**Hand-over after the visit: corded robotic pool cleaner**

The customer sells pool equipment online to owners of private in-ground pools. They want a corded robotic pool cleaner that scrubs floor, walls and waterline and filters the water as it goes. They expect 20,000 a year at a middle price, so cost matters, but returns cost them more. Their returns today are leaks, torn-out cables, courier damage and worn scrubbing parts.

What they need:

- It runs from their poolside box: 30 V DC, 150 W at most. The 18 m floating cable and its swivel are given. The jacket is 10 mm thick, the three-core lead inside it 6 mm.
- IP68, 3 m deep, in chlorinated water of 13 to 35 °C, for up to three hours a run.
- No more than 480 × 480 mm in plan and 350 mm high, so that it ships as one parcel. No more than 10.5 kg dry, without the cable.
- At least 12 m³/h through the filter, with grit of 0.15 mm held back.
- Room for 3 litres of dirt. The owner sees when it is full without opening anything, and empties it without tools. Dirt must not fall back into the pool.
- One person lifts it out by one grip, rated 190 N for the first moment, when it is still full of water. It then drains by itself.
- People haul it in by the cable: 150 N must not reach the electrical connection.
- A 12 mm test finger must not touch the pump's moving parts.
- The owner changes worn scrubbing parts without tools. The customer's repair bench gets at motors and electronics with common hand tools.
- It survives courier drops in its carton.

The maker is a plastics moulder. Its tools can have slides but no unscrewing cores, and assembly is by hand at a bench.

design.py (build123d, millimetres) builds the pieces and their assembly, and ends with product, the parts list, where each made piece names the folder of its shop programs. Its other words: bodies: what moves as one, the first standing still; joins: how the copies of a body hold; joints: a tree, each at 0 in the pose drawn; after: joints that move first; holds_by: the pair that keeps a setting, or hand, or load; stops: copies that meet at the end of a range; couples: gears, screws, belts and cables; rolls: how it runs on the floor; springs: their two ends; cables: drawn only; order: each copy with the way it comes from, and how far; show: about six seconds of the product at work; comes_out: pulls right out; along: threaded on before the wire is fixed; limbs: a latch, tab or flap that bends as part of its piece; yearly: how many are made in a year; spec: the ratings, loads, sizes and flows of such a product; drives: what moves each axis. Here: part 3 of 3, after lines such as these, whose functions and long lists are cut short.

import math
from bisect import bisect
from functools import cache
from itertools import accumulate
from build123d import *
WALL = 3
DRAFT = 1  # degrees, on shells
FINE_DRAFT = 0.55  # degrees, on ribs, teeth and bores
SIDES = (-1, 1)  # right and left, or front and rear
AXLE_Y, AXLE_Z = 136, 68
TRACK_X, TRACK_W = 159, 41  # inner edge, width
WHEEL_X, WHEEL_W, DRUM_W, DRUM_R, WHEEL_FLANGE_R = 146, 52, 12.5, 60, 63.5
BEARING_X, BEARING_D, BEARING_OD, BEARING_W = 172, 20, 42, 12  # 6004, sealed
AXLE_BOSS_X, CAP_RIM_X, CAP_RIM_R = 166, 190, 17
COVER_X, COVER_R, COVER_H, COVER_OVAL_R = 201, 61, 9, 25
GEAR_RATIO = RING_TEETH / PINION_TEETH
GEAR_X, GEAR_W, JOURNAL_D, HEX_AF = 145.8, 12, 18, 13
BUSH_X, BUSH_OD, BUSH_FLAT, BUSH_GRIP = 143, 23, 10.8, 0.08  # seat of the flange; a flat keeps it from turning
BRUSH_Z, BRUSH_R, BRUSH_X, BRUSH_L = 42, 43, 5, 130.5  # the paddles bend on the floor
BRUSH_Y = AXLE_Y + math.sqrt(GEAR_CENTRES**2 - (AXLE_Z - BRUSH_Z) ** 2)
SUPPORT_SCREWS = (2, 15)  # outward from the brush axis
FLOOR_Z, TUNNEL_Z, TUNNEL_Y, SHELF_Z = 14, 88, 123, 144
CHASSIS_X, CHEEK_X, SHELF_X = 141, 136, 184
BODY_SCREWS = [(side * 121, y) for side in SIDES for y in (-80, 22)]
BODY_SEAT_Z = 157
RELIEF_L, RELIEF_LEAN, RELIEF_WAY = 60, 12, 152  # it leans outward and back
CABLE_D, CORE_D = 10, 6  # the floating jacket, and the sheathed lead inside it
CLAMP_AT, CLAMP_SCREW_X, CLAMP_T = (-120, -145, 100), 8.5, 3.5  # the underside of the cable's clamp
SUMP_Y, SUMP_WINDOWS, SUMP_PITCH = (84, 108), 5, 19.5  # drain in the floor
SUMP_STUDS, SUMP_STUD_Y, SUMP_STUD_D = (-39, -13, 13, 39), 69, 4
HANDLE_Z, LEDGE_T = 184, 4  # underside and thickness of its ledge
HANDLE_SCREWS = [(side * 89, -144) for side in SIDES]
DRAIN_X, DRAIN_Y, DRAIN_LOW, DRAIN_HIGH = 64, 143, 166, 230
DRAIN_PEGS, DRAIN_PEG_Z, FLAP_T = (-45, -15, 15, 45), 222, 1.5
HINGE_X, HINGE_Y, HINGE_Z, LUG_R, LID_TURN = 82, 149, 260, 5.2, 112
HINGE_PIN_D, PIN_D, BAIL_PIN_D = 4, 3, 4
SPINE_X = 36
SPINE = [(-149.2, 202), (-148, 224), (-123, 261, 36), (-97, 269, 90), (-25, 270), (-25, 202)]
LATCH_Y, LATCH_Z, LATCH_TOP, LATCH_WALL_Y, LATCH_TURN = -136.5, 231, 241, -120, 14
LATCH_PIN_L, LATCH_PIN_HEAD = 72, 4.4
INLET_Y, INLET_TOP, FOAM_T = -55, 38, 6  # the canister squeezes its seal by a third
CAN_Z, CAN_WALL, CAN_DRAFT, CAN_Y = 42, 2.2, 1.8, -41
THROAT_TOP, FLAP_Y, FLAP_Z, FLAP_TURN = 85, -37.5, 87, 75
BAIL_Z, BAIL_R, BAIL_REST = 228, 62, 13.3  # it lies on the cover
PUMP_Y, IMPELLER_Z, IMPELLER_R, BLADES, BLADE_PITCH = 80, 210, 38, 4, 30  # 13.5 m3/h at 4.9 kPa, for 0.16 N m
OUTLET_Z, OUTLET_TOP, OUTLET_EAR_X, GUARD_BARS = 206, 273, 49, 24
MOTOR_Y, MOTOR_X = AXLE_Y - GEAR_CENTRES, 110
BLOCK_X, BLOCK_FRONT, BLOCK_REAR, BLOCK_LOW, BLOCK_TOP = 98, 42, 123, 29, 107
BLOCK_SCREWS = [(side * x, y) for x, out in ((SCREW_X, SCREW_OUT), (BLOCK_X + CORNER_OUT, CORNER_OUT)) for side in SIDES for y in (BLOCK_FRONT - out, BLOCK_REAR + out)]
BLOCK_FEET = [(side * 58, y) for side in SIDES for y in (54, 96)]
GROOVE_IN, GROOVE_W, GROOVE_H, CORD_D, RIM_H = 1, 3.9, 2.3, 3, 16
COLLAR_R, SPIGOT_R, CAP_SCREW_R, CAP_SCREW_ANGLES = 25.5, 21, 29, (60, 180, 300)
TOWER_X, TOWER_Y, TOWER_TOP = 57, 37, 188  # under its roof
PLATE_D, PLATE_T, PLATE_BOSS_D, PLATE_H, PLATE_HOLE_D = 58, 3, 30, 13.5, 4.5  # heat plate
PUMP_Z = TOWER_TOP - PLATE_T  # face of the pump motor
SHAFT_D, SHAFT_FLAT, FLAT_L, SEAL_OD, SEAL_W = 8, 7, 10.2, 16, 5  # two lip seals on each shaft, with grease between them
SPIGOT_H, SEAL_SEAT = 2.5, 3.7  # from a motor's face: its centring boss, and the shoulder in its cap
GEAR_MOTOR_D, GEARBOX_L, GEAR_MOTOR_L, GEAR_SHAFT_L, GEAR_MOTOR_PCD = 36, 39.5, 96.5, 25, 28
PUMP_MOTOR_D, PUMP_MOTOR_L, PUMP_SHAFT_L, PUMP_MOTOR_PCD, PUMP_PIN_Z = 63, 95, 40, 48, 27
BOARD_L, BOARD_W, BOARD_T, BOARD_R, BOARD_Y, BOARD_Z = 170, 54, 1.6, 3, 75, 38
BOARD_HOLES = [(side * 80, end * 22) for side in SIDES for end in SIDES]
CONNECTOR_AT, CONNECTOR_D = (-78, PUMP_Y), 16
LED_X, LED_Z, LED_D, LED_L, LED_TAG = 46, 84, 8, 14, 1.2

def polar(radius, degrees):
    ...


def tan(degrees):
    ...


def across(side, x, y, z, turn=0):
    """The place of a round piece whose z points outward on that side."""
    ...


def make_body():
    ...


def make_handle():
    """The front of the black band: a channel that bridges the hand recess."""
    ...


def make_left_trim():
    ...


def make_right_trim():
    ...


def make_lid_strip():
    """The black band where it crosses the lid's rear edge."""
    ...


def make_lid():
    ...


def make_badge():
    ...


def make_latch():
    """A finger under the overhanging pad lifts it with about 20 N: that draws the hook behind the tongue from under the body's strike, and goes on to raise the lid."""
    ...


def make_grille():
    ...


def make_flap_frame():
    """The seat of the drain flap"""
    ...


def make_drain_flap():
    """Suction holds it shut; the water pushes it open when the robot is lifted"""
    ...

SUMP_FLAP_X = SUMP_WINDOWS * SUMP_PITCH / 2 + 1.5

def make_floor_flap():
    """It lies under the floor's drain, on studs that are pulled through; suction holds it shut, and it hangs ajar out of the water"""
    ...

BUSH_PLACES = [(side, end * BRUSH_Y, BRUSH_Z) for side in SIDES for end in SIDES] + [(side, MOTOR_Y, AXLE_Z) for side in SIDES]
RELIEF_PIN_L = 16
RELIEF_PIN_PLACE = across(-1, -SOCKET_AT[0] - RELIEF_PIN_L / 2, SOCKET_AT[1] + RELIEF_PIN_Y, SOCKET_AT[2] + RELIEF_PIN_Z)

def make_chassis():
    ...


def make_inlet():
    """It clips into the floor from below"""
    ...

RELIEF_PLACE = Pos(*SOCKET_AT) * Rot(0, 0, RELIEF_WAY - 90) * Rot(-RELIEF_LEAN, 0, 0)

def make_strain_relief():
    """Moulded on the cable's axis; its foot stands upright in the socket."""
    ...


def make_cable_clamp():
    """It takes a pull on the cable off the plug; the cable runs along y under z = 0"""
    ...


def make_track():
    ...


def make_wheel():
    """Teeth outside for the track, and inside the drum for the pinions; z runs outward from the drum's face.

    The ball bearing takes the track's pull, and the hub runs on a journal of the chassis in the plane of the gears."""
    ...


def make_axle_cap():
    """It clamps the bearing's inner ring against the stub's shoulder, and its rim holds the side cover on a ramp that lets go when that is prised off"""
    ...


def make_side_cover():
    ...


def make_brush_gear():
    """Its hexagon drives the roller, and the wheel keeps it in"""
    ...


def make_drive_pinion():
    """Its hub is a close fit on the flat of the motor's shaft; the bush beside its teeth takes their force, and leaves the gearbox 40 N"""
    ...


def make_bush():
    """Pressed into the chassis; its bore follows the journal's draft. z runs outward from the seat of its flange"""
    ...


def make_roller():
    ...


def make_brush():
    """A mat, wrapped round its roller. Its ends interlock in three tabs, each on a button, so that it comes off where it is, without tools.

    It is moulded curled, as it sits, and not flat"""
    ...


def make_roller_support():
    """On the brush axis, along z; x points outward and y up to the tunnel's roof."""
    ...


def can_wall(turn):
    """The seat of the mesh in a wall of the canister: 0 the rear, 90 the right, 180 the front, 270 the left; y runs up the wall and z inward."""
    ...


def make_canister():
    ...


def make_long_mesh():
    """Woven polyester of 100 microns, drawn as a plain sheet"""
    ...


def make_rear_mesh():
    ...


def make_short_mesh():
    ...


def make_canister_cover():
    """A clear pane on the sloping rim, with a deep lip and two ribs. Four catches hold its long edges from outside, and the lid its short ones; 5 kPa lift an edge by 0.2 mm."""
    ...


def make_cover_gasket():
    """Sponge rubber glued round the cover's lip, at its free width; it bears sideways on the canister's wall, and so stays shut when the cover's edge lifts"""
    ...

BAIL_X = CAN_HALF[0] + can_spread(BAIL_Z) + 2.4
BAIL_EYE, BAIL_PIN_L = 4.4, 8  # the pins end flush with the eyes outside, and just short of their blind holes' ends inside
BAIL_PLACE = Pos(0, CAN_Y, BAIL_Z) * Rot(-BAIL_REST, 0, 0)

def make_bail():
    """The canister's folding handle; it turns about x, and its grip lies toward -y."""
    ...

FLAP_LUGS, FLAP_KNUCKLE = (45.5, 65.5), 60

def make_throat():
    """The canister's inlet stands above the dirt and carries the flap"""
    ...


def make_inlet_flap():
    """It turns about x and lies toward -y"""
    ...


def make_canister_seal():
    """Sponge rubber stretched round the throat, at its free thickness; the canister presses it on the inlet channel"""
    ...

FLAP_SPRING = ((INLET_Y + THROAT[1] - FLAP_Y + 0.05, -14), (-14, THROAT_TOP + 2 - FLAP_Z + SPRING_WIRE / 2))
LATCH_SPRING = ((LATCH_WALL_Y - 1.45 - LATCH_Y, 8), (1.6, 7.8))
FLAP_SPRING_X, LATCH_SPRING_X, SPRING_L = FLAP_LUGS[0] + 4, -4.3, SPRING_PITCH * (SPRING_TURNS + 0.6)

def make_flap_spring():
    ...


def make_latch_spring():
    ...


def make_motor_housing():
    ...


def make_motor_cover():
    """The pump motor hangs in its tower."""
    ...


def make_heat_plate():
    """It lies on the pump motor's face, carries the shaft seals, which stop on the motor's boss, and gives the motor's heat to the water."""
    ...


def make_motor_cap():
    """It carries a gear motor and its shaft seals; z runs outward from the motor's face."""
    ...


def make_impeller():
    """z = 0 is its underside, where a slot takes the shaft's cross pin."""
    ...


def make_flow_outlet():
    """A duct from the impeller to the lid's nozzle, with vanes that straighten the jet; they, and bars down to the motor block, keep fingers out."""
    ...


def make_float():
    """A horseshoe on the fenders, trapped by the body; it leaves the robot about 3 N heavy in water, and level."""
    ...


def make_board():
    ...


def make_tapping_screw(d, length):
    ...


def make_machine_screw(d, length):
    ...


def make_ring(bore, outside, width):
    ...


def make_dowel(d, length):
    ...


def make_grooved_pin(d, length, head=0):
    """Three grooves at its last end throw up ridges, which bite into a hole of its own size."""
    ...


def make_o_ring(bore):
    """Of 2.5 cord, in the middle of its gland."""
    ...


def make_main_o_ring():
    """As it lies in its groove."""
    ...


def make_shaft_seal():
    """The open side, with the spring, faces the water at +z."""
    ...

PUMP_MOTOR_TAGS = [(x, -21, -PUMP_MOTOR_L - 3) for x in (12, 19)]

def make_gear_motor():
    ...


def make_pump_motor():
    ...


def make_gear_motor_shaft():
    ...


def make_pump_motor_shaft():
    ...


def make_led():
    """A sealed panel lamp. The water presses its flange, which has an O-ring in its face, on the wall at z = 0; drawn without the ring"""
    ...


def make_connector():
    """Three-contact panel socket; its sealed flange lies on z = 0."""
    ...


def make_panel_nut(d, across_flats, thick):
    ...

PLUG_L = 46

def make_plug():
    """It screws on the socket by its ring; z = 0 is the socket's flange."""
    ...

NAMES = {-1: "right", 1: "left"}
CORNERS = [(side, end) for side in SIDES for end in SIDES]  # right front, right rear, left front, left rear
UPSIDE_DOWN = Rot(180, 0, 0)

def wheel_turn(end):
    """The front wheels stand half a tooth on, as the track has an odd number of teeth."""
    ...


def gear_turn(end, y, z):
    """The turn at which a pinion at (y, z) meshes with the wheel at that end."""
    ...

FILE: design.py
def at_wheel(side, end, x):
    return across(side, x, end * AXLE_Y, AXLE_Z, wheel_turn(end))


def at_brush(side, end, x):
    return across(side, x, end * BRUSH_Y, BRUSH_Z, gear_turn(end, end * BRUSH_Y, BRUSH_Z))


def at_motor(side, x):
    return across(side, x, MOTOR_Y, AXLE_Z)


def at_pinion(side, x):
    return across(side, x, MOTOR_Y, AXLE_Z, gear_turn(1, MOTOR_Y, AXLE_Z))


def at_pump(z):
    return Pos(0, PUMP_Y, z)


def round_about(radius, angles):
    return [Pos(*polar(radius, angle)) for angle in angles]


QUARTERS = (45, 135, 225, 315)
COVER_Z = BLOCK_TOP + WALL
SEAL_PLACES = [*[at_motor(side, MOTOR_X + SEAL_SEAT) for side in SIDES], at_pump(PUMP_Z + SPIGOT_H)]
LED_PLACE = Pos(LED_X, BLOCK_FRONT + (BLOCK_TOP - LED_Z) * tan(DRAFT), LED_Z) * Rot(90 + DRAFT, 0, 0)
LATCH_PIN_X = SPINE_X - (LATCH_Z - SPINE[0][1] + 10) * tan(FINE_DRAFT) + 0.02 - LATCH_PIN_L  # its head bears on the lid

if __name__ == "__main__":
    track, wheel, side_cover, axle_cap = make_track(), make_wheel(), make_side_cover(), make_axle_cap()
    brush, roller, brush_gear, bush, support = make_brush(), make_roller(), make_brush_gear(), make_bush(), make_roller_support()
    pinion, motor_cap, gear_motor, gear_shaft = make_drive_pinion(), make_motor_cap(), make_gear_motor(), make_gear_motor_shaft()
    seal, cap_o_ring, short_mesh = make_shaft_seal(), make_o_ring(2 * SPIGOT_R), make_short_mesh()
    inner_ring, outer_ring = make_ring(BEARING_D, 27, BEARING_W), make_ring(27.2, BEARING_OD, BEARING_W)
    screw_12, screw_16, screw_25, screw_3 = make_tapping_screw(4, 12), make_tapping_screw(4, 16), make_tapping_screw(4, 25), make_tapping_screw(3, 8)
    screw_m3, screw_m4, long_m4, washer = make_machine_screw(3, 8), make_machine_screw(4, 10), make_machine_screw(4, 12), make_ring(4.3, 9, 0.8)
    hinge_pin, flap_pin, bail_pin = make_grooved_pin(HINGE_PIN_D, 24), make_grooved_pin(PIN_D, 24), make_grooved_pin(BAIL_PIN_D, BAIL_PIN_L)
    assembly = Compound(children=[
        Location() * make_chassis(),  # Chassis-1
        Location() * make_inlet(),  # Inlet channel-1
        Pos(0, 0, FLOOR_Z) * make_floor_flap(),  # Floor flap-1
        Location() * make_body(),  # Body-1
        Location() * make_handle(),  # Handle-1
        Location() * make_left_trim(),  # Left trim-1
        Location() * make_right_trim(),  # Right trim-1
        Location() * make_grille(),  # Rear grille-1
        Location() * make_flap_frame(),  # Flap frame-1
        Pos(0, DRAIN_Y + FLAP_T, 0) * Rot(90, 0, 0) * make_drain_flap(),  # Drain flap-1
        Location() * make_lid(),  # Lid-1
        Location() * make_lid_strip(),  # Lid strip-1
        Location() * make_badge(),  # Badge-1
        Location() * make_latch(),  # Latch-1
        across(1, LATCH_SPRING_X, LATCH_Y, LATCH_Z) * make_latch_spring(),  # Latch spring-1
        across(1, LATCH_PIN_X, LATCH_Y, LATCH_Z) * make_grooved_pin(PIN_D, LATCH_PIN_L, LATCH_PIN_HEAD),  # Latch pin-1
        *[across(side, HINGE_X - 13.5, HINGE_Y, HINGE_Z) * hinge_pin for side in SIDES],  # Hinge pin
        RELIEF_PLACE * make_strain_relief(),  # Strain relief-1
        RELIEF_PIN_PLACE * make_grooved_pin(PIN_D, RELIEF_PIN_L),  # Relief pin-1
        Pos(*CLAMP_AT) * make_cable_clamp(),  # Cable clamp-1
        *[Pos(*CLAMP_AT) * Pos(side * CLAMP_SCREW_X, 0, CLAMP_T) * screw_12 for side in SIDES],  # Clamp screw
        *[Pos(x, y, BODY_SEAT_Z + WALL) * screw_12 for x, y in BODY_SCREWS],  # Body screw
        *[Pos(x, y, HANDLE_Z + LEDGE_T) * screw_16 for x, y in HANDLE_SCREWS],  # Handle screw
        *[across(side, TRACK_X, 0, AXLE_Z) * track for side in SIDES],  # Track
        *[across(side, COVER_X, 0, AXLE_Z) * side_cover for side in SIDES],  # Side cover
        *[at_wheel(side, end, WHEEL_X) * wheel for side, end in CORNERS],  # Wheel
        *[at_wheel(side, end, BEARING_X) * inner_ring for side, end in CORNERS],  # Bearing inner ring
        *[at_wheel(side, end, BEARING_X) * outer_ring for side, end in CORNERS],  # Bearing outer ring
        *[at_wheel(side, end, AXLE_BOSS_X) * axle_cap for side, end in CORNERS],  # Axle cap
        *[at_wheel(side, end, AXLE_BOSS_X + WALL) * screw_25 for side, end in CORNERS],  # Axle screw
        *[at_brush(side, end, BRUSH_X) * roller for side, end in CORNERS],  # Brush roller
        *[at_brush(side, end, BRUSH_X) * brush for side, end in CORNERS],  # Brush
        *[at_brush(side, end, GEAR_X) * brush_gear for side, end in CORNERS],  # Brush gear
        *[across(side, BUSH_X, y, z) * bush for side, y, z in BUSH_PLACES],  # Bush
        *[Plane((0, end * BRUSH_Y, BRUSH_Z), x_dir=(0, end, 0), z_dir=(end, 0, 0)).location * support for end in SIDES],  # Roller support
        *[Pos(0, end * (BRUSH_Y + offset), TUNNEL_Z + WALL) * screw_12 for end in SIDES for offset in SUPPORT_SCREWS],  # Support screw
        *[at_pinion(side, GEAR_X) * pinion for side in SIDES],  # Drive pinion
        *[at_pinion(side, MOTOR_X + GEAR_SHAFT_L + WALL) * washer for side in SIDES],  # Pinion washer
        *[at_pinion(side, MOTOR_X + GEAR_SHAFT_L + WALL + 0.8) * screw_m4 for side in SIDES],  # Pinion screw, thread lock
        Location() * make_motor_housing(),  # Motor housing-1
        Location() * make_motor_cover(),  # Motor cover-1
        Pos(0, 0, BLOCK_TOP - GROOVE_H / 2) * make_main_o_ring(),  # Main O-ring-1
        *[Pos(x, y, COVER_Z) * screw_12 for x, y in BLOCK_SCREWS],  # Cover screw
        *[Pos(x, y, FLOOR_Z) * UPSIDE_DOWN * screw_12 for x, y in BLOCK_FEET],  # Block screw
        *[at_motor(side, MOTOR_X) * motor_cap for side in SIDES],  # Motor cap
        *[at_motor(side, MOTOR_X - 2) * cap_o_ring for side in SIDES],  # Cap O-ring
        *[at_motor(side, MOTOR_X + WALL) * place * screw_12 for side in SIDES for place in round_about(CAP_SCREW_R, CAP_SCREW_ANGLES)],  # Cap screw
        *[at_motor(side, MOTOR_X) * gear_motor for side in SIDES],  # Gear motor
        *[at_pinion(side, MOTOR_X) * gear_shaft for side in SIDES],  # Gear motor shaft
        *[at_motor(side, MOTOR_X + WALL) * place * screw_m3 for side in SIDES for place in round_about(GEAR_MOTOR_PCD / 2, QUARTERS)],  # Gear motor sealing screw
        *[place * Pos(0, 0, k * SEAL_W) * seal for place in SEAL_PLACES for k in (0, 1)],  # Shaft seal
        at_pump(PUMP_Z) * make_heat_plate(),  # Heat plate-1
        at_pump(TOWER_TOP + 1.8) * make_o_ring(PLATE_BOSS_D),  # Plate O-ring-1
        at_pump(PUMP_Z) * make_pump_motor(),  # Pump motor-1
        at_pump(PUMP_Z) * make_pump_motor_shaft(),  # Pump motor shaft-1
        *[at_pump(TOWER_TOP + WALL) * place * long_m4 for place in round_about(PUMP_MOTOR_PCD / 2, QUARTERS)],  # Pump motor sealing screw
        across(1, -8, PUMP_Y, PUMP_Z + PUMP_PIN_Z) * make_dowel(PIN_D, 16),  # Shaft pin-1
        at_pump(IMPELLER_Z) * make_impeller(),  # Impeller-1
        at_pump(PUMP_Z + PUMP_SHAFT_L + WALL) * washer,  # Impeller washer-1
        at_pump(PUMP_Z + PUMP_SHAFT_L + WALL + 0.8) * screw_m4,  # Impeller screw, thread lock-1
        at_pump(0) * make_flow_outlet(),  # Flow outlet-1
        *[Pos(side * OUTLET_EAR_X, PUMP_Y, OUTLET_Z + WALL) * screw_12 for side in SIDES],  # Outlet screw
        Location() * make_float(),  # Float-1
        Pos(0, BOARD_Y, BOARD_Z) * make_board(),  # Control board-1
        *[Pos(x, BOARD_Y + y, BOARD_Z + BOARD_T) * screw_3 for x, y in BOARD_HOLES],  # Board screw

        LED_PLACE * make_led(),  # Blue LED-1
        LED_PLACE * Pos(0, 0, -WALL) * make_panel_nut(LED_D, 11, 2.5),  # LED nut-1
        Pos(*CONNECTOR_AT, COVER_Z) * make_connector(),  # Connector-1
        Pos(*CONNECTOR_AT, BLOCK_TOP) * make_panel_nut(CONNECTOR_D, 20, 4),  # Connector nut-1
        Pos(*CONNECTOR_AT, COVER_Z) * make_plug(),  # Cable plug-1
        Location() * make_canister(),  # Filter canister-1
        can_wall(180) * make_long_mesh(),  # Long filter mesh-1
        can_wall(0) * make_rear_mesh(),  # Rear filter mesh-1
        *[can_wall(turn) * short_mesh for turn in (90, 270)],  # Short filter mesh
        Location() * make_canister_cover(),  # Canister cover-1
        Location() * make_cover_gasket(),  # Cover gasket-1
        BAIL_PLACE * make_bail(),  # Canister bail-1
        *[across(side, BAIL_X + BAIL_EYE - BAIL_PIN_L, CAN_Y, BAIL_Z) * bail_pin for side in SIDES],  # Bail pin
        Location() * make_throat(),  # Canister throat-1
        Pos(0, INLET_Y, CAN_Z - FOAM_T) * make_canister_seal(),  # Canister seal-1
        Pos(0, FLAP_Y, FLAP_Z) * make_inlet_flap(),  # Inlet flap-1
        across(1, FLAP_SPRING_X, FLAP_Y, FLAP_Z) * make_flap_spring(),  # Flap spring-1
        *[across(side, FLAP_LUGS[0] - 2.4, FLAP_Y, FLAP_Z) * flap_pin for side in SIDES],  # Flap pin
    ])

# ---------------------------------------------------------------- product

UP, DOWN, X_AXIS = [0, 0, 1], [0, 0, -1], [1, 0, 0]
BLACK, DARK, WHITE, GREY = "#26272a plastic", "#3a3d44 plastic", "#f4f4f2 plastic", "#8e9092 plastic"
MOTOR_RPM = 110
BAIL_TURN, DRAIN_TURN, SUMP_TURN = 128.9, 35, 15
DRAIN_FOLD_Z, SUMP_FOLD_Y = DRAIN_PEG_Z - 8, SUMP_STUD_Y + 7
GEAR_MOTOR = "planetary gear motor 36 mm, 24 V, 110 rpm, 1.5 N m, 1 A, with a long stainless shaft, surface hardened and ground"
PUMP_MOTOR = "brushed DC motor 63 mm, 24 V, 50 W, 2850 rpm, 3.3 A, with a thermal cut-out and a stainless shaft, surface hardened and ground"
CONNECTOR = "sealed circular connector M16, 3 contacts, 60 V, 10 A, IP68"


def made(name, material, finish, **more):
    return {name: {"folder": name.lower().replace(" ", "_"), "material": material, "finish": finish, **more}}


def stainless(what, *names, **more):
    return {name: {"bought": what, "material": "stainless steel 316", "finish": "stainless steel", **more} for name in names}


def thread(d, pitch, start, end, male=False):
    return {"male": male, "d": d, "pitch": pitch, "from": list(start), "to": list(end)}


def sealing_screw(name, d, pitch, length, grams):
    """An O-ring lies in a groove under its head, and its thread has a locking patch; it is drawn without them"""
    return stainless(f"self-sealing pan head screw M{d} x {length}, cross recess, stainless", name, grams=grams, threads=[thread(d, pitch, (0, 0, 0), (0, 0, -length), True)])


def face_threads(d, pitch, pcd):
    return [thread(d, pitch, (*polar(pcd / 2, angle), 0), (*polar(pcd / 2, angle), -8)) for angle in QUARTERS]


def copies(name, *numbers):
    return [f"{name}-{n}" for n in numbers]


MESHES = ["Long filter mesh-1", "Rear filter mesh-1", *copies("Short filter mesh", 1, 2)]


def put(names, way=None, travel=None, **more):
    return {"put": [names] if isinstance(names, str) else names, **({"from": way, "travel": travel} if way else {}), **more}


def group(name, steps, way=None, travel=None, **more):
    return [{"group": name, "steps": steps}, put("@" + name, way, travel, **more)]


def hinge(name, on, at, axis=X_AXIS, **more):
    return {"name": name, "type": "hinge", "on": on, "moves": name, "at": list(at), "axis": axis, **more}


def way(*points):
    """A cable's way on the frame, through (point, direction) pairs."""
    return [["frame", list(point), list(direction)] for point, direction in points]


def corner_name(side, end):
    return f"{NAMES[side]} {'front' if end < 0 else 'rear'}"


def wheel_joint(side, end):
    return f"{NAMES[side]} track" if end > 0 else f"{NAMES[side]} front wheel"


def drive_steps(n, side):
    out, inward = [side, 0, 0], [-side, 0, 0]
    return [
        *group(f"{NAMES[side]} drive", [
            put(f"Motor cap-{n}"),
            put([f"Gear motor-{n}", f"Gear motor shaft-{n}"], inward, 40),
            put(copies("Gear motor sealing screw", *range(4 * n - 3, 4 * n + 1)), out, 20),
            *[put(seal, out, 30) for seal in copies("Shaft seal", 2 * n - 1, 2 * n)],
            put(f"Cap O-ring-{n}", inward, 110),
        ], out, 120),
        put(copies("Cap screw", *range(3 * n - 2, 3 * n + 1)), out, 25),
    ]


def brush_steps(n):
    return [
        *group(f"rollers {n}", [
            put(f"Roller support-{n}"),
            *[put(f"Brush roller-{k}", [side, 0, 0], 25) for k, side in ((n, -1), (n + 2, 1))],
        ], DOWN, 100),
        put(copies("Support screw", 2 * n - 1, 2 * n), UP, 70),
    ]


def pinion_steps(n, side):
    """The pinions, in their bushes, line the motor block up before it is screwed down."""
    out = [side, 0, 0]
    return [put(f"Bush-{4 + n}", out, 60), put(f"Drive pinion-{n}", out, 80), put(f"Pinion washer-{n}", out, 60), put(f"Pinion screw, thread lock-{n}", out, 70)]


def side_steps(n, side):
    out, pair = [side, 0, 0], (2 * n - 1, 2 * n)
    return [
        put(copies("Bush", *pair), out, 60),
        put(copies("Brush gear", *pair), out, 80),
        *[step for k in pair for step in group(f"wheel {k}", [put(f"Wheel-{k}"), put([f"Bearing outer ring-{k}", f"Bearing inner ring-{k}"], out, 35)], out, 55)],
        put(copies("Axle cap", *pair), out, 40),
        put(copies("Axle screw", *pair), out, 65),
        put(f"Track-{n}", out, 50),
        put(f"Side cover-{n}", out, 35),
    ]


COIL_AT, COIL_R, COIL_LAYERS, COIL_RINGS, COIL_PITCH = (-508, 172), 196, 5, 3, 12
COIL = []
for k in range(6 * COIL_LAYERS * COIL_RINGS):
    layer, turn = divmod(k / 6, COIL_RINGS)
    radius = COIL_R - COIL_PITCH * (turn if layer % 2 == 0 else COIL_RINGS - turn) - 2 * layer
    u, v = polar(1, -100 - 60 * k)
    COIL.append(((COIL_AT[0] + radius * u, COIL_AT[1] + radius * v, CABLE_D / 2 + 0.5 + COIL_PITCH * (layer + max(turn - COIL_RINGS + 1, 0))), (v, -u, 0)))

SWIVEL_PLACE = Pos(*COIL_AT) * Rot(0, 0, -100) * Pos(0, 45, 23) * Rot(0, 90, 0)
SWIVEL = [(-120, -48, 45), (-46, 46, 41), (48, 120, 45)]  # start, end and diameter of its three parts


def on_swivel(*stations):
    return [(tuple((SWIVEL_PLACE * Pos(0, 0, z)).position), (*polar(1, -100), 0)) for z in stations]


RELIEF_UP = tuple((RELIEF_PLACE * Pos(0, 0, 1)).position - RELIEF_PLACE.position)
BOARD_PLUGS = {"supply": (-62, 3.96, 3), "right motor": (-14, 2.5, 2), "left motor": (14, 2.5, 3), "pump": (32, 3.96, 2), "LED": (56, 2, 2)}  # x, pitch and poles: no two are alike
BOARD_PLUG_Y, BOARD_TOP = 54, BOARD_Z + BOARD_T
LOOP_R, LOOP_Z = 8, 66


def service_loop(x, y, pitch):
    """One and a half turns of a lead, stowed in front of the motors: it is plugged in with the cover held 130 mm up."""
    quarters = [polar(1, 90 - 90 * k) for k in range(7)]
    return [((x + LOOP_R * u, y + pitch * k / 4, LOOP_Z + LOOP_R * v), (v, 0, -u)) for k, (u, v) in enumerate(quarters)]


def lead(colour, d, start, socket, pin, *between):
    """pin runs from -1 at one end of the socket to 1 at the other."""
    middle, pitch, poles = BOARD_PLUGS[socket]
    x = middle + pin * pitch * (poles - 1) / 2
    return {"d": d, "finish": f"{colour} rubber", "through": way(start, *between, ((x, BOARD_PLUG_Y, BOARD_TOP + 12), DOWN), ((x, BOARD_PLUG_Y, BOARD_TOP), DOWN))}


product = {
    "name": "Corded robotic pool cleaner",
    "yearly": 20000,
    "pieces": {
        **made("Chassis", "PP-GF30", BLACK),
        **made("Inlet channel", "PP", BLACK),
        **made("Floor flap", "TPE", "black rubber"),
        **made("Body", "ASA", WHITE),
        **made("Handle", "PP-GF30", DARK),
        **made("Left trim", "ASA", DARK),
        **made("Right trim", "ASA", DARK),
        **made("Rear grille", "ASA", DARK),
        **made("Flap frame", "ASA", BLACK),
        **made("Drain flap", "rubber EPDM", "black rubber"),
        **made("Lid", "PC", "clear"),
        **made("Lid strip", "ASA", DARK),
        **made("Badge", "ABS", "chrome"),
        **made("Latch", "acetal (POM)", DARK),
        **made("Latch spring", "stainless spring steel 301", "stainless steel", flexible=True),
        **made("Strain relief", "TPU", BLACK),
        **made("Cable clamp", "PP-GF30", BLACK),
        **made("Track", "TPU", "#323335 plastic"),
        **made("Side cover", "ASA", GREY),
        **made("Wheel", "acetal (POM)", BLACK),
        **made("Axle cap", "acetal (POM)", BLACK),
        **made("Brush roller", "PP", BLACK),
        **made("Brush", "TPE", "#c9cacd plastic"),
        **made("Brush gear", "PBT-GF30", BLACK),
        **made("Bush", "acetal (POM)", WHITE),
        **made("Roller support", "acetal (POM)", BLACK),
        **made("Drive pinion", "PBT-GF30", BLACK),
        **made("Motor housing", "PBT-GF30", BLACK),
        **made("Motor cover", "PBT-GF30", BLACK),
        **made("Motor cap", "PBT-GF30", BLACK),
        **made("Heat plate", "stainless steel 316", "stainless steel"),
        **made("Impeller", "PP-GF30", BLACK),
        **made("Flow outlet", "ASA", BLACK),
        **made("Float", "foam", "#3c3e48 plastic"),
        **made("Control board", "FR4", "green"),
        **made("Filter canister", "PP", "#34364a plastic"),
        **made("Long filter mesh", "fabric", "#8b8d98 plastic"),
        **made("Rear filter mesh", "fabric", "#8b8d98 plastic"),
        **made("Short filter mesh", "fabric", "#8b8d98 plastic"),
        **made("Canister cover", "copolyester", "clear"),
        **made("Cover gasket", "foam", "black rubber"),
        **made("Canister bail", "PP", "#34364a plastic"),
        **made("Canister throat", "PP", "#34364a plastic"),
        **made("Canister seal", "foam", "black rubber"),
        **made("Inlet flap", "PP", GREY),
        **made("Flap spring", "stainless spring steel 301", "stainless steel", flexible=True),
        **stainless("TAPPING 4x12", "Body screw", "Outlet screw", "Support screw", "Block screw", "Clamp screw", "Cover screw", "Cap screw"),
        **stainless("TAPPING 4x16", "Handle screw"),
        **stainless("TAPPING 4x25", "Axle screw"),
        **stainless("TAPPING 3x8", "Board screw"),
        **sealing_screw("Gear motor sealing screw", 3, 0.5, 8, 0.7),
        **sealing_screw("Pump motor sealing screw", 4, 0.7, 12, 2),
        **stainless("ISO7045 M4x10", "Pinion screw, thread lock", "Impeller screw, thread lock"),
        **stainless("ISO7089 M4", "Pinion washer", "Impeller washer"),
        **stainless("grooved pin 4 x 24, grooved at one end, stainless", "Hinge pin", grams=2.4),
        **stainless("grooved pin 3 x 24, grooved at one end, stainless", "Flap pin", grams=1.3),
        **stainless("grooved pin 4 x 8, grooved at one end, stainless", "Bail pin", grams=0.8),
        **stainless("grooved pin 3 x 16, grooved at one end, stainless", "Relief pin", grams=0.9),
        **stainless("round head grooved pin 3 x 72, grooved under the head, stainless", "Latch pin", grams=4.2),
        **stainless("ISO2338 3x16", "Shaft pin"),
        **stainless("ball bearing 6004-2RS, 20 x 42 x 12, stainless, two contact seals, waterproof grease", "Bearing inner ring", grams=20),
        **stainless("ball bearing 6004-2RS, 20 x 42 x 12, stainless, two contact seals, waterproof grease", "Bearing outer ring", grams=49),
        "Cap O-ring": {"bought": "ORING 42x2.5", "material": "rubber EPDM", "finish": "black rubber"},
        "Plate O-ring": {"bought": "ORING 30x2.5", "material": "rubber EPDM", "finish": "black rubber"},
        "Main O-ring": {"bought": "O-ring 170 x 3, EPDM", "material": "rubber EPDM", "finish": "black rubber", "grams": 4.5},
        "Shaft seal": {"bought": "rotary shaft seal 8 x 16 x 5, pressure type for 3 bar, stainless spring, FKM, greased", "material": "rubber FKM", "finish": "black rubber", "grams": 1.8},
        "Gear motor": {"bought": GEAR_MOTOR, "material": "steel and zinc", "finish": "zinc steel", "grams": 397, "threads": face_threads(3, 0.5, GEAR_MOTOR_PCD)},
        "Gear motor shaft": {"bought": GEAR_MOTOR, "material": "stainless steel 316", "finish": "stainless steel", "grams": 13, "threads": [thread(4, 0.7, (0, 0, GEAR_SHAFT_L), (0, 0, GEAR_SHAFT_L - 9))]},
        "Pump motor": {"bought": PUMP_MOTOR, "material": "steel and zinc", "finish": "zinc steel", "grams": 1180, "threads": face_threads(4, 0.7, PUMP_MOTOR_PCD)},
        "Pump motor shaft": {"bought": PUMP_MOTOR, "material": "stainless steel 316", "finish": "stainless steel", "grams": 18, "threads": [thread(4, 0.7, (0, 0, PUMP_SHAFT_L), (0, 0, PUMP_SHAFT_L - 9))]},
        "Blue LED": {"bought": "blue LED panel lamp M8, 3 V, 20 mA, IP68, with an O-ring in its flange", "material": "PC", "finish": "#2a5cff plastic", "grams": 2, "threads": [thread(LED_D, 0.75, (0, 0, 0), (0, 0, -LED_L), True)]},
        "LED nut": {"bought": "panel nut M8 x 0.75", "material": "PA6", "finish": BLACK, "grams": 0.2, "threads": [thread(LED_D, 0.75, (0, 0, 0), (0, 0, -2.5))]},
        "Connector": {"bought": CONNECTOR + ", panel socket", "material": "PA6", "finish": BLACK, "grams": 12, "threads": [thread(CONNECTOR_D, 1, (0, 0, 0), (0, 0, -13), True), thread(CONNECTOR_D, 1, (0, 0, 3), (0, 0, 14), True)]},
        "Connector nut": {"bought": "panel nut M16 x 1", "material": "PA6", "finish": BLACK, "grams": 1, "threads": [thread(CONNECTOR_D, 1, (0, 0, 0), (0, 0, -4))]},
        "Cable plug": {"bought": CONNECTOR + ", cable plug", "material": "PA6", "finish": BLACK, "grams": 15, "threads": [thread(CONNECTOR_D, 1, (0, 0, 5), (0, 0, 14))]},
    },
    "bodies": {
        "frame": [],
        **{wheel_joint(*corner): [f"Wheel-{n}", f"Bearing outer ring-{n}"] for n, corner in enumerate(CORNERS, 1)},
        **{f"{corner_name(*corner)} brush": [f"Brush-{n}", f"Brush roller-{n}", f"Brush gear-{n}"] for n, corner in enumerate(CORNERS, 1)},
        **{f"{NAMES[side]} pinion": [f"Drive pinion-{n}", f"Gear motor shaft-{n}", f"Pinion washer-{n}", f"Pinion screw, thread lock-{n}"] for n, side in enumerate(SIDES, 1)},
        "impeller": ["Impeller-1", "Pump motor shaft-1", "Shaft pin-1", "Impeller washer-1", "Impeller screw, thread lock-1"],
        "lid": ["Lid-1", "Lid strip-1", "Badge-1", "Latch pin-1", "Latch spring-1"],
        "latch": ["Latch-1"],
        "canister": ["Filter canister-1", *MESHES, "Canister cover-1", "Cover gasket-1", "Canister throat-1", "Canister seal-1", "Flap spring-1", *copies("Flap pin", 1, 2)],
        "bail": ["Canister bail-1", *copies("Bail pin", 1, 2)],
        "inlet flap": ["Inlet flap-1"],
    },
    "joins": [
        ["Inlet channel-1", "Chassis-1", "snap"],
        ["Floor flap-1", "Chassis-1", "snap"],
        ["Strain relief-1", "Chassis-1", "press"],  # on barbs; a cross pin locks it, and the body holds its key down
        ["Relief pin-1", "Chassis-1", "press"],
        *[[bush, "Chassis-1", "press"] for bush in copies("Bush", *range(1, 7))],
        ["Left trim-1", "Body-1", "glue"],
        ["Right trim-1", "Body-1", "glue"],
        ["Rear grille-1", "Body-1", "snap"],
        ["Flap frame-1", "Rear grille-1", "weld"],
        ["Lid strip-1", "Lid-1", "glue"],
        ["Badge-1", "Lid-1", "glue"],
        ["Latch pin-1", "Lid-1", "press"],
        *[[pin, "Body-1", "press"] for pin in copies("Hinge pin", 1, 2)],
        *[[f"Side cover-{(n + 1) // 2}", f"Axle cap-{n}", "snap"] for n in (1, 2, 3, 4)],
        *[[f"Brush-{n}", f"Brush roller-{n}", "snap"] for n in (1, 2, 3, 4)],  # buttoned on its pegs
        *[[f"Bearing outer ring-{n}", f"Wheel-{n}", "snap"] for n in (1, 2, 3, 4)],  # pressed in past four barbs
        *[[seal, seat, "press"] for n, seat in enumerate(("Motor cap-1", "Motor cap-2", "Heat plate-1"), 1) for seal in copies("Shaft seal", 2 * n - 1, 2 * n)],
        ["Shaft pin-1", "Pump motor shaft-1", "press"],
        *[[mesh, "Filter canister-1", "overmould"] for mesh in MESHES],
        ["Canister throat-1", "Filter canister-1", "weld"],
        ["Canister cover-1", "Filter canister-1", "snap"],
        ["Cover gasket-1", "Canister cover-1", "glue"],
        ["Canister seal-1", "Canister throat-1", "press"],  # stretched on
        *[[pin, "Canister throat-1", "press"] for pin in copies("Flap pin", 1, 2)],
        *[[pin, "Canister bail-1", "press"] for pin in copies("Bail pin", 1, 2)],
    ],
    "joints": [
        *[hinge(wheel_joint(side, end), "frame", (side * (BEARING_X + BEARING_W / 2), end * AXLE_Y, AXLE_Z)) for side, end in CORNERS],
        *[hinge(f"{corner_name(side, end)} brush", "frame", (side * CHASSIS_X, end * BRUSH_Y, BRUSH_Z)) for side, end in CORNERS],
        *[hinge(f"{NAMES[side]} pinion", "frame", (side * MOTOR_X, MOTOR_Y, AXLE_Z)) for side in SIDES],
        hinge("impeller", "frame", (0, PUMP_Y, PUMP_Z), DOWN),  # clockwise from above, it lifts the water
        # The latch holds the lid shut and the lid holds the canister down; once open, the lid lies on its stop and a hand moves both
        hinge("lid", "frame", (0, HINGE_Y, HINGE_Z), [-1, 0, 0], range=[0, LID_TURN], after={"latch": LATCH_TURN}, holds_by="hand"),
        hinge("latch", "lid", (0, LATCH_Y, LATCH_Z), [-1, 0, 0], range=[0, LATCH_TURN]),
        {"name": "canister", "type": "slide", "on": "frame", "moves": "canister", "at": [0, INLET_Y, CAN_Z], "axis": UP, "range": [0, 230], "comes_out": True, "holds_by": "hand", "after": {"latch": LATCH_TURN, "lid": LID_TURN}},
        hinge("bail", "canister", (0, CAN_Y, BAIL_Z), [-1, 0, 0], range=[0, BAIL_TURN], after={"latch": LATCH_TURN, "lid": LID_TURN}, holds_by="hand"),
        hinge("inlet flap", "canister", (0, FLAP_Y, FLAP_Z), [-1, 0, 0], range=[0, FLAP_TURN]),
    ],
    "stops": [
        {"joint": "lid", "at": LID_TURN, "between": ["Lid-1", "Body-1"]},
        *[{"joint": "latch", "at": at, "between": ["Latch-1", "Lid-1"]} for at in (0, LATCH_TURN)],
        *[{"joint": "inlet flap", "at": at, "between": ["Inlet flap-1", "Canister throat-1"]} for at in (0, FLAP_TURN)],
        *[{"joint": "bail", "at": at, "between": ["Canister bail-1", "Canister cover-1"]} for at in (0, BAIL_TURN)],
        {"joint": "canister", "at": 0, "between": ["Filter canister-1", "Chassis-1"]},
    ],
    "limbs": [
        {"name": "drain flap", "of": "Drain flap-1", "box": [[-DRAIN_X, DRAIN_LOW, -1], [DRAIN_X, DRAIN_FOLD_Z, FLAP_T + 1]], "at": [0, DRAIN_Y + FLAP_T, DRAIN_FOLD_Z], "axis": X_AXIS, "range": [0, DRAIN_TURN]},
        {"name": "floor flap", "of": "Floor flap-1", "box": [[-SUMP_FLAP_X - 1, SUMP_FOLD_Y, -FLAP_T - 1], [SUMP_FLAP_X + 1, SUMP_Y[1] + 5, 1]], "at": [0, SUMP_FOLD_Y, FLOOR_Z - FLAP_T], "axis": [-1, 0, 0], "range": [0, SUMP_TURN]},
    ],
    "couples": [
        *[{"follows": f"{NAMES[side]} pinion", "drive": wheel_joint(side, 1), "ratio": GEAR_RATIO, "between": [f"Drive pinion-{n}", f"Wheel-{2 * n}"]} for n, side in enumerate(SIDES, 1)],
        *[{"follows": wheel_joint(side, -1), "drive": wheel_joint(side, 1), "between": copies("Wheel", 2 * n - 1, 2 * n), "belt": f"Track-{n}"} for n, side in enumerate(SIDES, 1)],
        *[{"follows": f"{corner_name(*corner)} brush", "drive": wheel_joint(*corner), "ratio": GEAR_RATIO, "between": [f"Brush gear-{n}", f"Wheel-{n}"]} for n, corner in enumerate(CORNERS, 1)],
    ],
    "drives": [
        *[{"joint": wheel_joint(side, 1), "by": [f"Gear motor-{n}", f"Gear motor shaft-{n}"], "rated": 3, "peak": 6, "speed": round(6 * MOTOR_RPM / GEAR_RATIO)} for n, side in enumerate(SIDES, 1)],  # the brushes take the rest of the motor's torque
        {"joint": "impeller", "by": ["Pump motor-1", "Pump motor shaft-1"], "rated": 0.17, "peak": 0.2, "speed": 6 * 2850},  # the peak is what the board's current limit lets it give
    ],
    "rolls": {"along": [0, -1, 0], "wheels": [[wheel_joint(side, 1), f"Wheel-{2 * n}"] for n, side in enumerate(SIDES, 1)]},  # the wheels roll on the inside of their tracks, and the tracks on the floor
    "springs": [
        {"copy": "Latch spring-1", "from": ["lid", [LATCH_SPRING_X, LATCH_Y + LATCH_SPRING[0][0], LATCH_Z + LATCH_SPRING[0][1]]], "to": ["latch", [LATCH_SPRING_X + SPRING_L, LATCH_Y + LATCH_SPRING[1][0], LATCH_Z + LATCH_SPRING[1][1]]]},
        {"copy": "Flap spring-1", "from": ["canister", [FLAP_SPRING_X, FLAP_Y + FLAP_SPRING[0][0], FLAP_Z + FLAP_SPRING[0][1]]], "to": ["inlet flap", [FLAP_SPRING_X + SPRING_L, FLAP_Y + FLAP_SPRING[1][0], FLAP_Z + FLAP_SPRING[1][1]]]},
    ],
    # Supply: 30 V DC, 5 A, from the poolside box, whose button stops the robot by cutting it; the third core carries its commands.
    # Floating cable, swivel, strain relief, plug and connector lead to J1 on the control board, then fuse F1, 5 A, and switch Q2 against wrong polarity.
    # 30 V rail, pulsed down to 24 V: right track motor, 1 A, H-bridge U3, J2; left track motor, 1 A, H-bridge U4, J3; pump motor, 3.3 A, Q1, J4.
    # 3.3 V rail, 30 mA, from U1: processor U2 and tilt sensor U5. The blue LED hangs on J5, switched by Q3. There are no brakes and no encoders.
    # The bridges limit each track motor to 1.1 A and comparator U6 the pump to 3.9 A, without the processor: 4.9 A from the supply, and 4.2 A in use, before the loss in the cable.
    # Comparator U7 holds the board's total input to 4.95 A within 1 %, also without the processor: it shortens the pulses of all three motors.
    # The processor reads all three currents and a leak probe, backs off a jammed track, stops a dry or blocked pump, and reports through Q4; it has no program here
    "cables": [
        {"d": CABLE_D, "finish": "#6f6f6a rubber", "through": way(
            (tuple((RELIEF_PLACE * Pos(0, 0, -4)).position), RELIEF_UP), (tuple((RELIEF_PLACE * Pos(0, 0, RELIEF_L)).position), RELIEF_UP),
            ((-176, -140, 235), (-0.7, 0.6, 0.4)), ((-218, -109, 243), (-0.8, 0.6, 0)), ((-289, -67, 201), (-0.6, 0.3, -0.7)), ((-367, -38, 96), (-0.55, 0.2, -0.8)), ((-440, -30, 16), (-0.9, 0, -0.4)),
            *COIL[:16], *on_swivel(SWIVEL[0][0], SWIVEL[-1][1]), *COIL[18:])},
        *[{"d": d, "finish": "#9a9a98 plastic", "through": way(*on_swivel(start, end))} for start, end, d in SWIVEL],  # the swivel, which comes with the cable
        {"d": CORE_D, "finish": "black rubber", "through": way(
            (tuple((RELIEF_PLACE * Pos(0, 0, -4)).position), [-v for v in RELIEF_UP]), ((-123.5, -170, 97), (0.47, 0.88, 0)),
            *[((CLAMP_AT[0], CLAMP_AT[1] + along, CLAMP_AT[2] - CORE_D / 2), (0, 1, 0)) for along in (-14, 17)],
            ((-107, -95, 108), (0, 1, 0)), ((-107, 22, 118), (0, 1, 0.1)), ((-116, 62, 135), (0, 0.7, 0.7)), ((-116, PUMP_Y - 2, 165), (0, 0.1, 1)), ((-97, PUMP_Y, 184), X_AXIS),
            ((*CONNECTOR_AT, 165), DOWN), ((*CONNECTOR_AT, COVER_Z + PLUG_L), DOWN))},
        *[lead(colour, 1.6, ((CONNECTOR_AT[0] + polar(3, angle)[0], CONNECTOR_AT[1] + polar(3, angle)[1], COVER_Z - 16), (0, -0.6, -0.8)), "supply", pin, *service_loop(-36, 68 + 1.8 * pin, -5.6)) for colour, angle, pin in (("red", 240, -1), ("black", 120, 0), ("white", 0, 1))],
        *[lead(colour, 1.4, ((side * (MOTOR_X - GEAR_MOTOR_L - 5), MOTOR_Y - 1.6, AXLE_Z + 12 * pole), (0, -1, 0)), f"{NAMES[side]} motor", pole) for side in SIDES for colour, pole in (("red", -1), ("black", 1))],
        *[lead(colour, 1.8, ((x, PUMP_Y + y, PUMP_Z + z - 3), DOWN), "pump", pin, *service_loop(78, 63 - pin, 4.2)) for (x, y, z), colour, pin in zip(PUMP_MOTOR_TAGS, ("red", "black"), SIDES)],
        *[lead(colour, 1, (tuple((LED_PLACE * Pos(LED_TAG * pin, 0, -LED_L - 3)).position), (0, 1, 0)), "LED", pin, ((LED_X + 5, 65 - pin, LED_Z), X_AXIS), ((LED_X + 10 - pin, 58, LED_Z - 1), (0, -1, -0.2))) for colour, pin in zip(("red", "black"), SIDES)],
    ],
    "order": [
        put("Chassis-1"),
        put("Inlet channel-1", DOWN, 35),
        put("Floor flap-1", DOWN, 15),
        *group("motor block", [
            put("Motor housing-1"),
            put("Control board-1", UP, 80),
            put(copies("Board screw", 1, 2, 3, 4), UP, 85),
            put("Blue LED-1", [0, -1, -tan(DRAFT)], 35),
            put("LED nut-1", path=[[0, 18, 18 * tan(DRAFT)], [0, 0, 35]]),
            *drive_steps(1, -1),
            *drive_steps(2, 1),
            put("Main O-ring-1", UP, 15),
            *group("pump", [
                put("Motor cover-1"),
                *group("plate", [put("Heat plate-1"), put("Plate O-ring-1", UP, 15)], DOWN, 100),
                put(["Pump motor-1", "Pump motor shaft-1"], DOWN, 130),
                put(copies("Pump motor sealing screw", 1, 2, 3, 4), UP, 50),
                *[put(seal, UP, 45) for seal in copies("Shaft seal", 5, 6)],
                put("Connector-1", UP, 30),
                put("Connector nut-1", DOWN, 25),
                put("Shaft pin-1", X_AXIS, 30),
            ], UP, 35),
            put(copies("Cover screw", *range(1, 9)), UP, 30),
            put("Impeller-1", UP, 25),
            put("Impeller washer-1", UP, 15),
            put("Impeller screw, thread lock-1", UP, 20),
        ], UP, 150),
        *pinion_steps(1, -1),
        *pinion_steps(2, 1),
        put(copies("Block screw", 1, 2, 3, 4), DOWN, 25),
        put("Strain relief-1", UP, 50),
        put("Relief pin-1", [-1, 0, 0], 60),
        put("Cable clamp-1", UP, 65),
        put(copies("Clamp screw", 1, 2), UP, 70),
        put("Cable plug-1", UP, 100),
        put("Flow outlet-1", UP, 40),
        put(copies("Outlet screw", 1, 2), UP, 95),
        *brush_steps(1),
        *brush_steps(2),
        put("Float-1", UP, 140),
        *side_steps(1, -1),
        *side_steps(2, 1),
        *group("top", [
            put("Body-1"),
            put("Left trim-1", [0.7, 0, 0.7], 40),
            put("Right trim-1", [-0.7, 0, 0.7], 40),
            put("Handle-1", path=[[0, 0, 5], [0, -80, 0]]),
            put(copies("Handle screw", 1, 2), UP, 40),
            *group("drain", [put("Flap frame-1"), put("Drain flap-1", [0, 1, 0], 12), put("Rear grille-1", [0, 1, 0], 15)], [0, 1, 0], 70),
        ], UP, 200),
        put(copies("Body screw", 1, 2, 3, 4), UP, 100),
        put(copies("Brush", 1, 2, 3, 4), in_place="wound"),  # each mat is wrapped round its roller, and buttoned
        *group("canister", [
            put(MESHES),
            put("Filter canister-1", DOWN, 215),
            *group("inlet valve", [put("Canister throat-1"), put("Inlet flap-1", UP, 20), put("Flap spring-1", UP, 25), put("Flap pin-1", [-1, 0, 0], 45), put("Flap pin-2", X_AXIS, 45)], UP, 225),
            put("Canister seal-1", DOWN, 15),
            *group("clear cover", [put("Canister cover-1"), put("Cover gasket-1", DOWN, 25)], UP, 45),
            put("Canister bail-1", UP, 40),
            put("Bail pin-1", [-1, 0, 0], 18),
            put("Bail pin-2", X_AXIS, 18),
        ], UP, 250),
        *group("lid", [put("Lid-1"), put("Lid strip-1", UP, 45), put("Badge-1", UP, 45)], UP, 110),
        put("Hinge pin-1", [-1, 0, 0], 70),
        put("Hinge pin-2", X_AXIS, 70),
        *group("latch", [put("Latch-1"), put("Latch spring-1", [0, 1, 0], 25)], [0, -1, 0], 50),
        put("Latch pin-1", X_AXIS, 170),
    ],
    "show": [
        {"light": True, "seconds": 0.2},
        {"move": {"roll": 250, "impeller": 1800, "inlet flap": 60}, "seconds": 2, "steady": True},
        {"move": {"roll": 0, "impeller": 3600, "inlet flap": 0}, "seconds": 1.5, "steady": True},
        {"move": {"drain flap": DRAIN_TURN, "floor flap": SUMP_TURN, "latch": LATCH_TURN}, "seconds": 0.3},
        {"move": {"lid": LID_TURN}, "seconds": 1},
        {"move": {"bail": 75}, "seconds": 0.4},
        {"move": {"canister": 200}, "seconds": 1},
    ],
    "spec": {
        "size": [420, 410, None], "grams": 9300,
        "volts": 30, "watts": 150, "ip": 68, "depth_m": 3,
        "loads": [{"on": "Handle-1", "newtons": 190, "way": UP, "at": [0, -154, 180]}],  # lifted out, with water still in it
        "flows": [{"of": "water", "bar": 0.1, "in": [0, INLET_Y, FLOOR_Z], "out": [0, PUMP_Y + 6, OUTLET_TOP + 8], "open": {"inlet flap": FLAP_TURN}, "bore": 8}],
    },
}
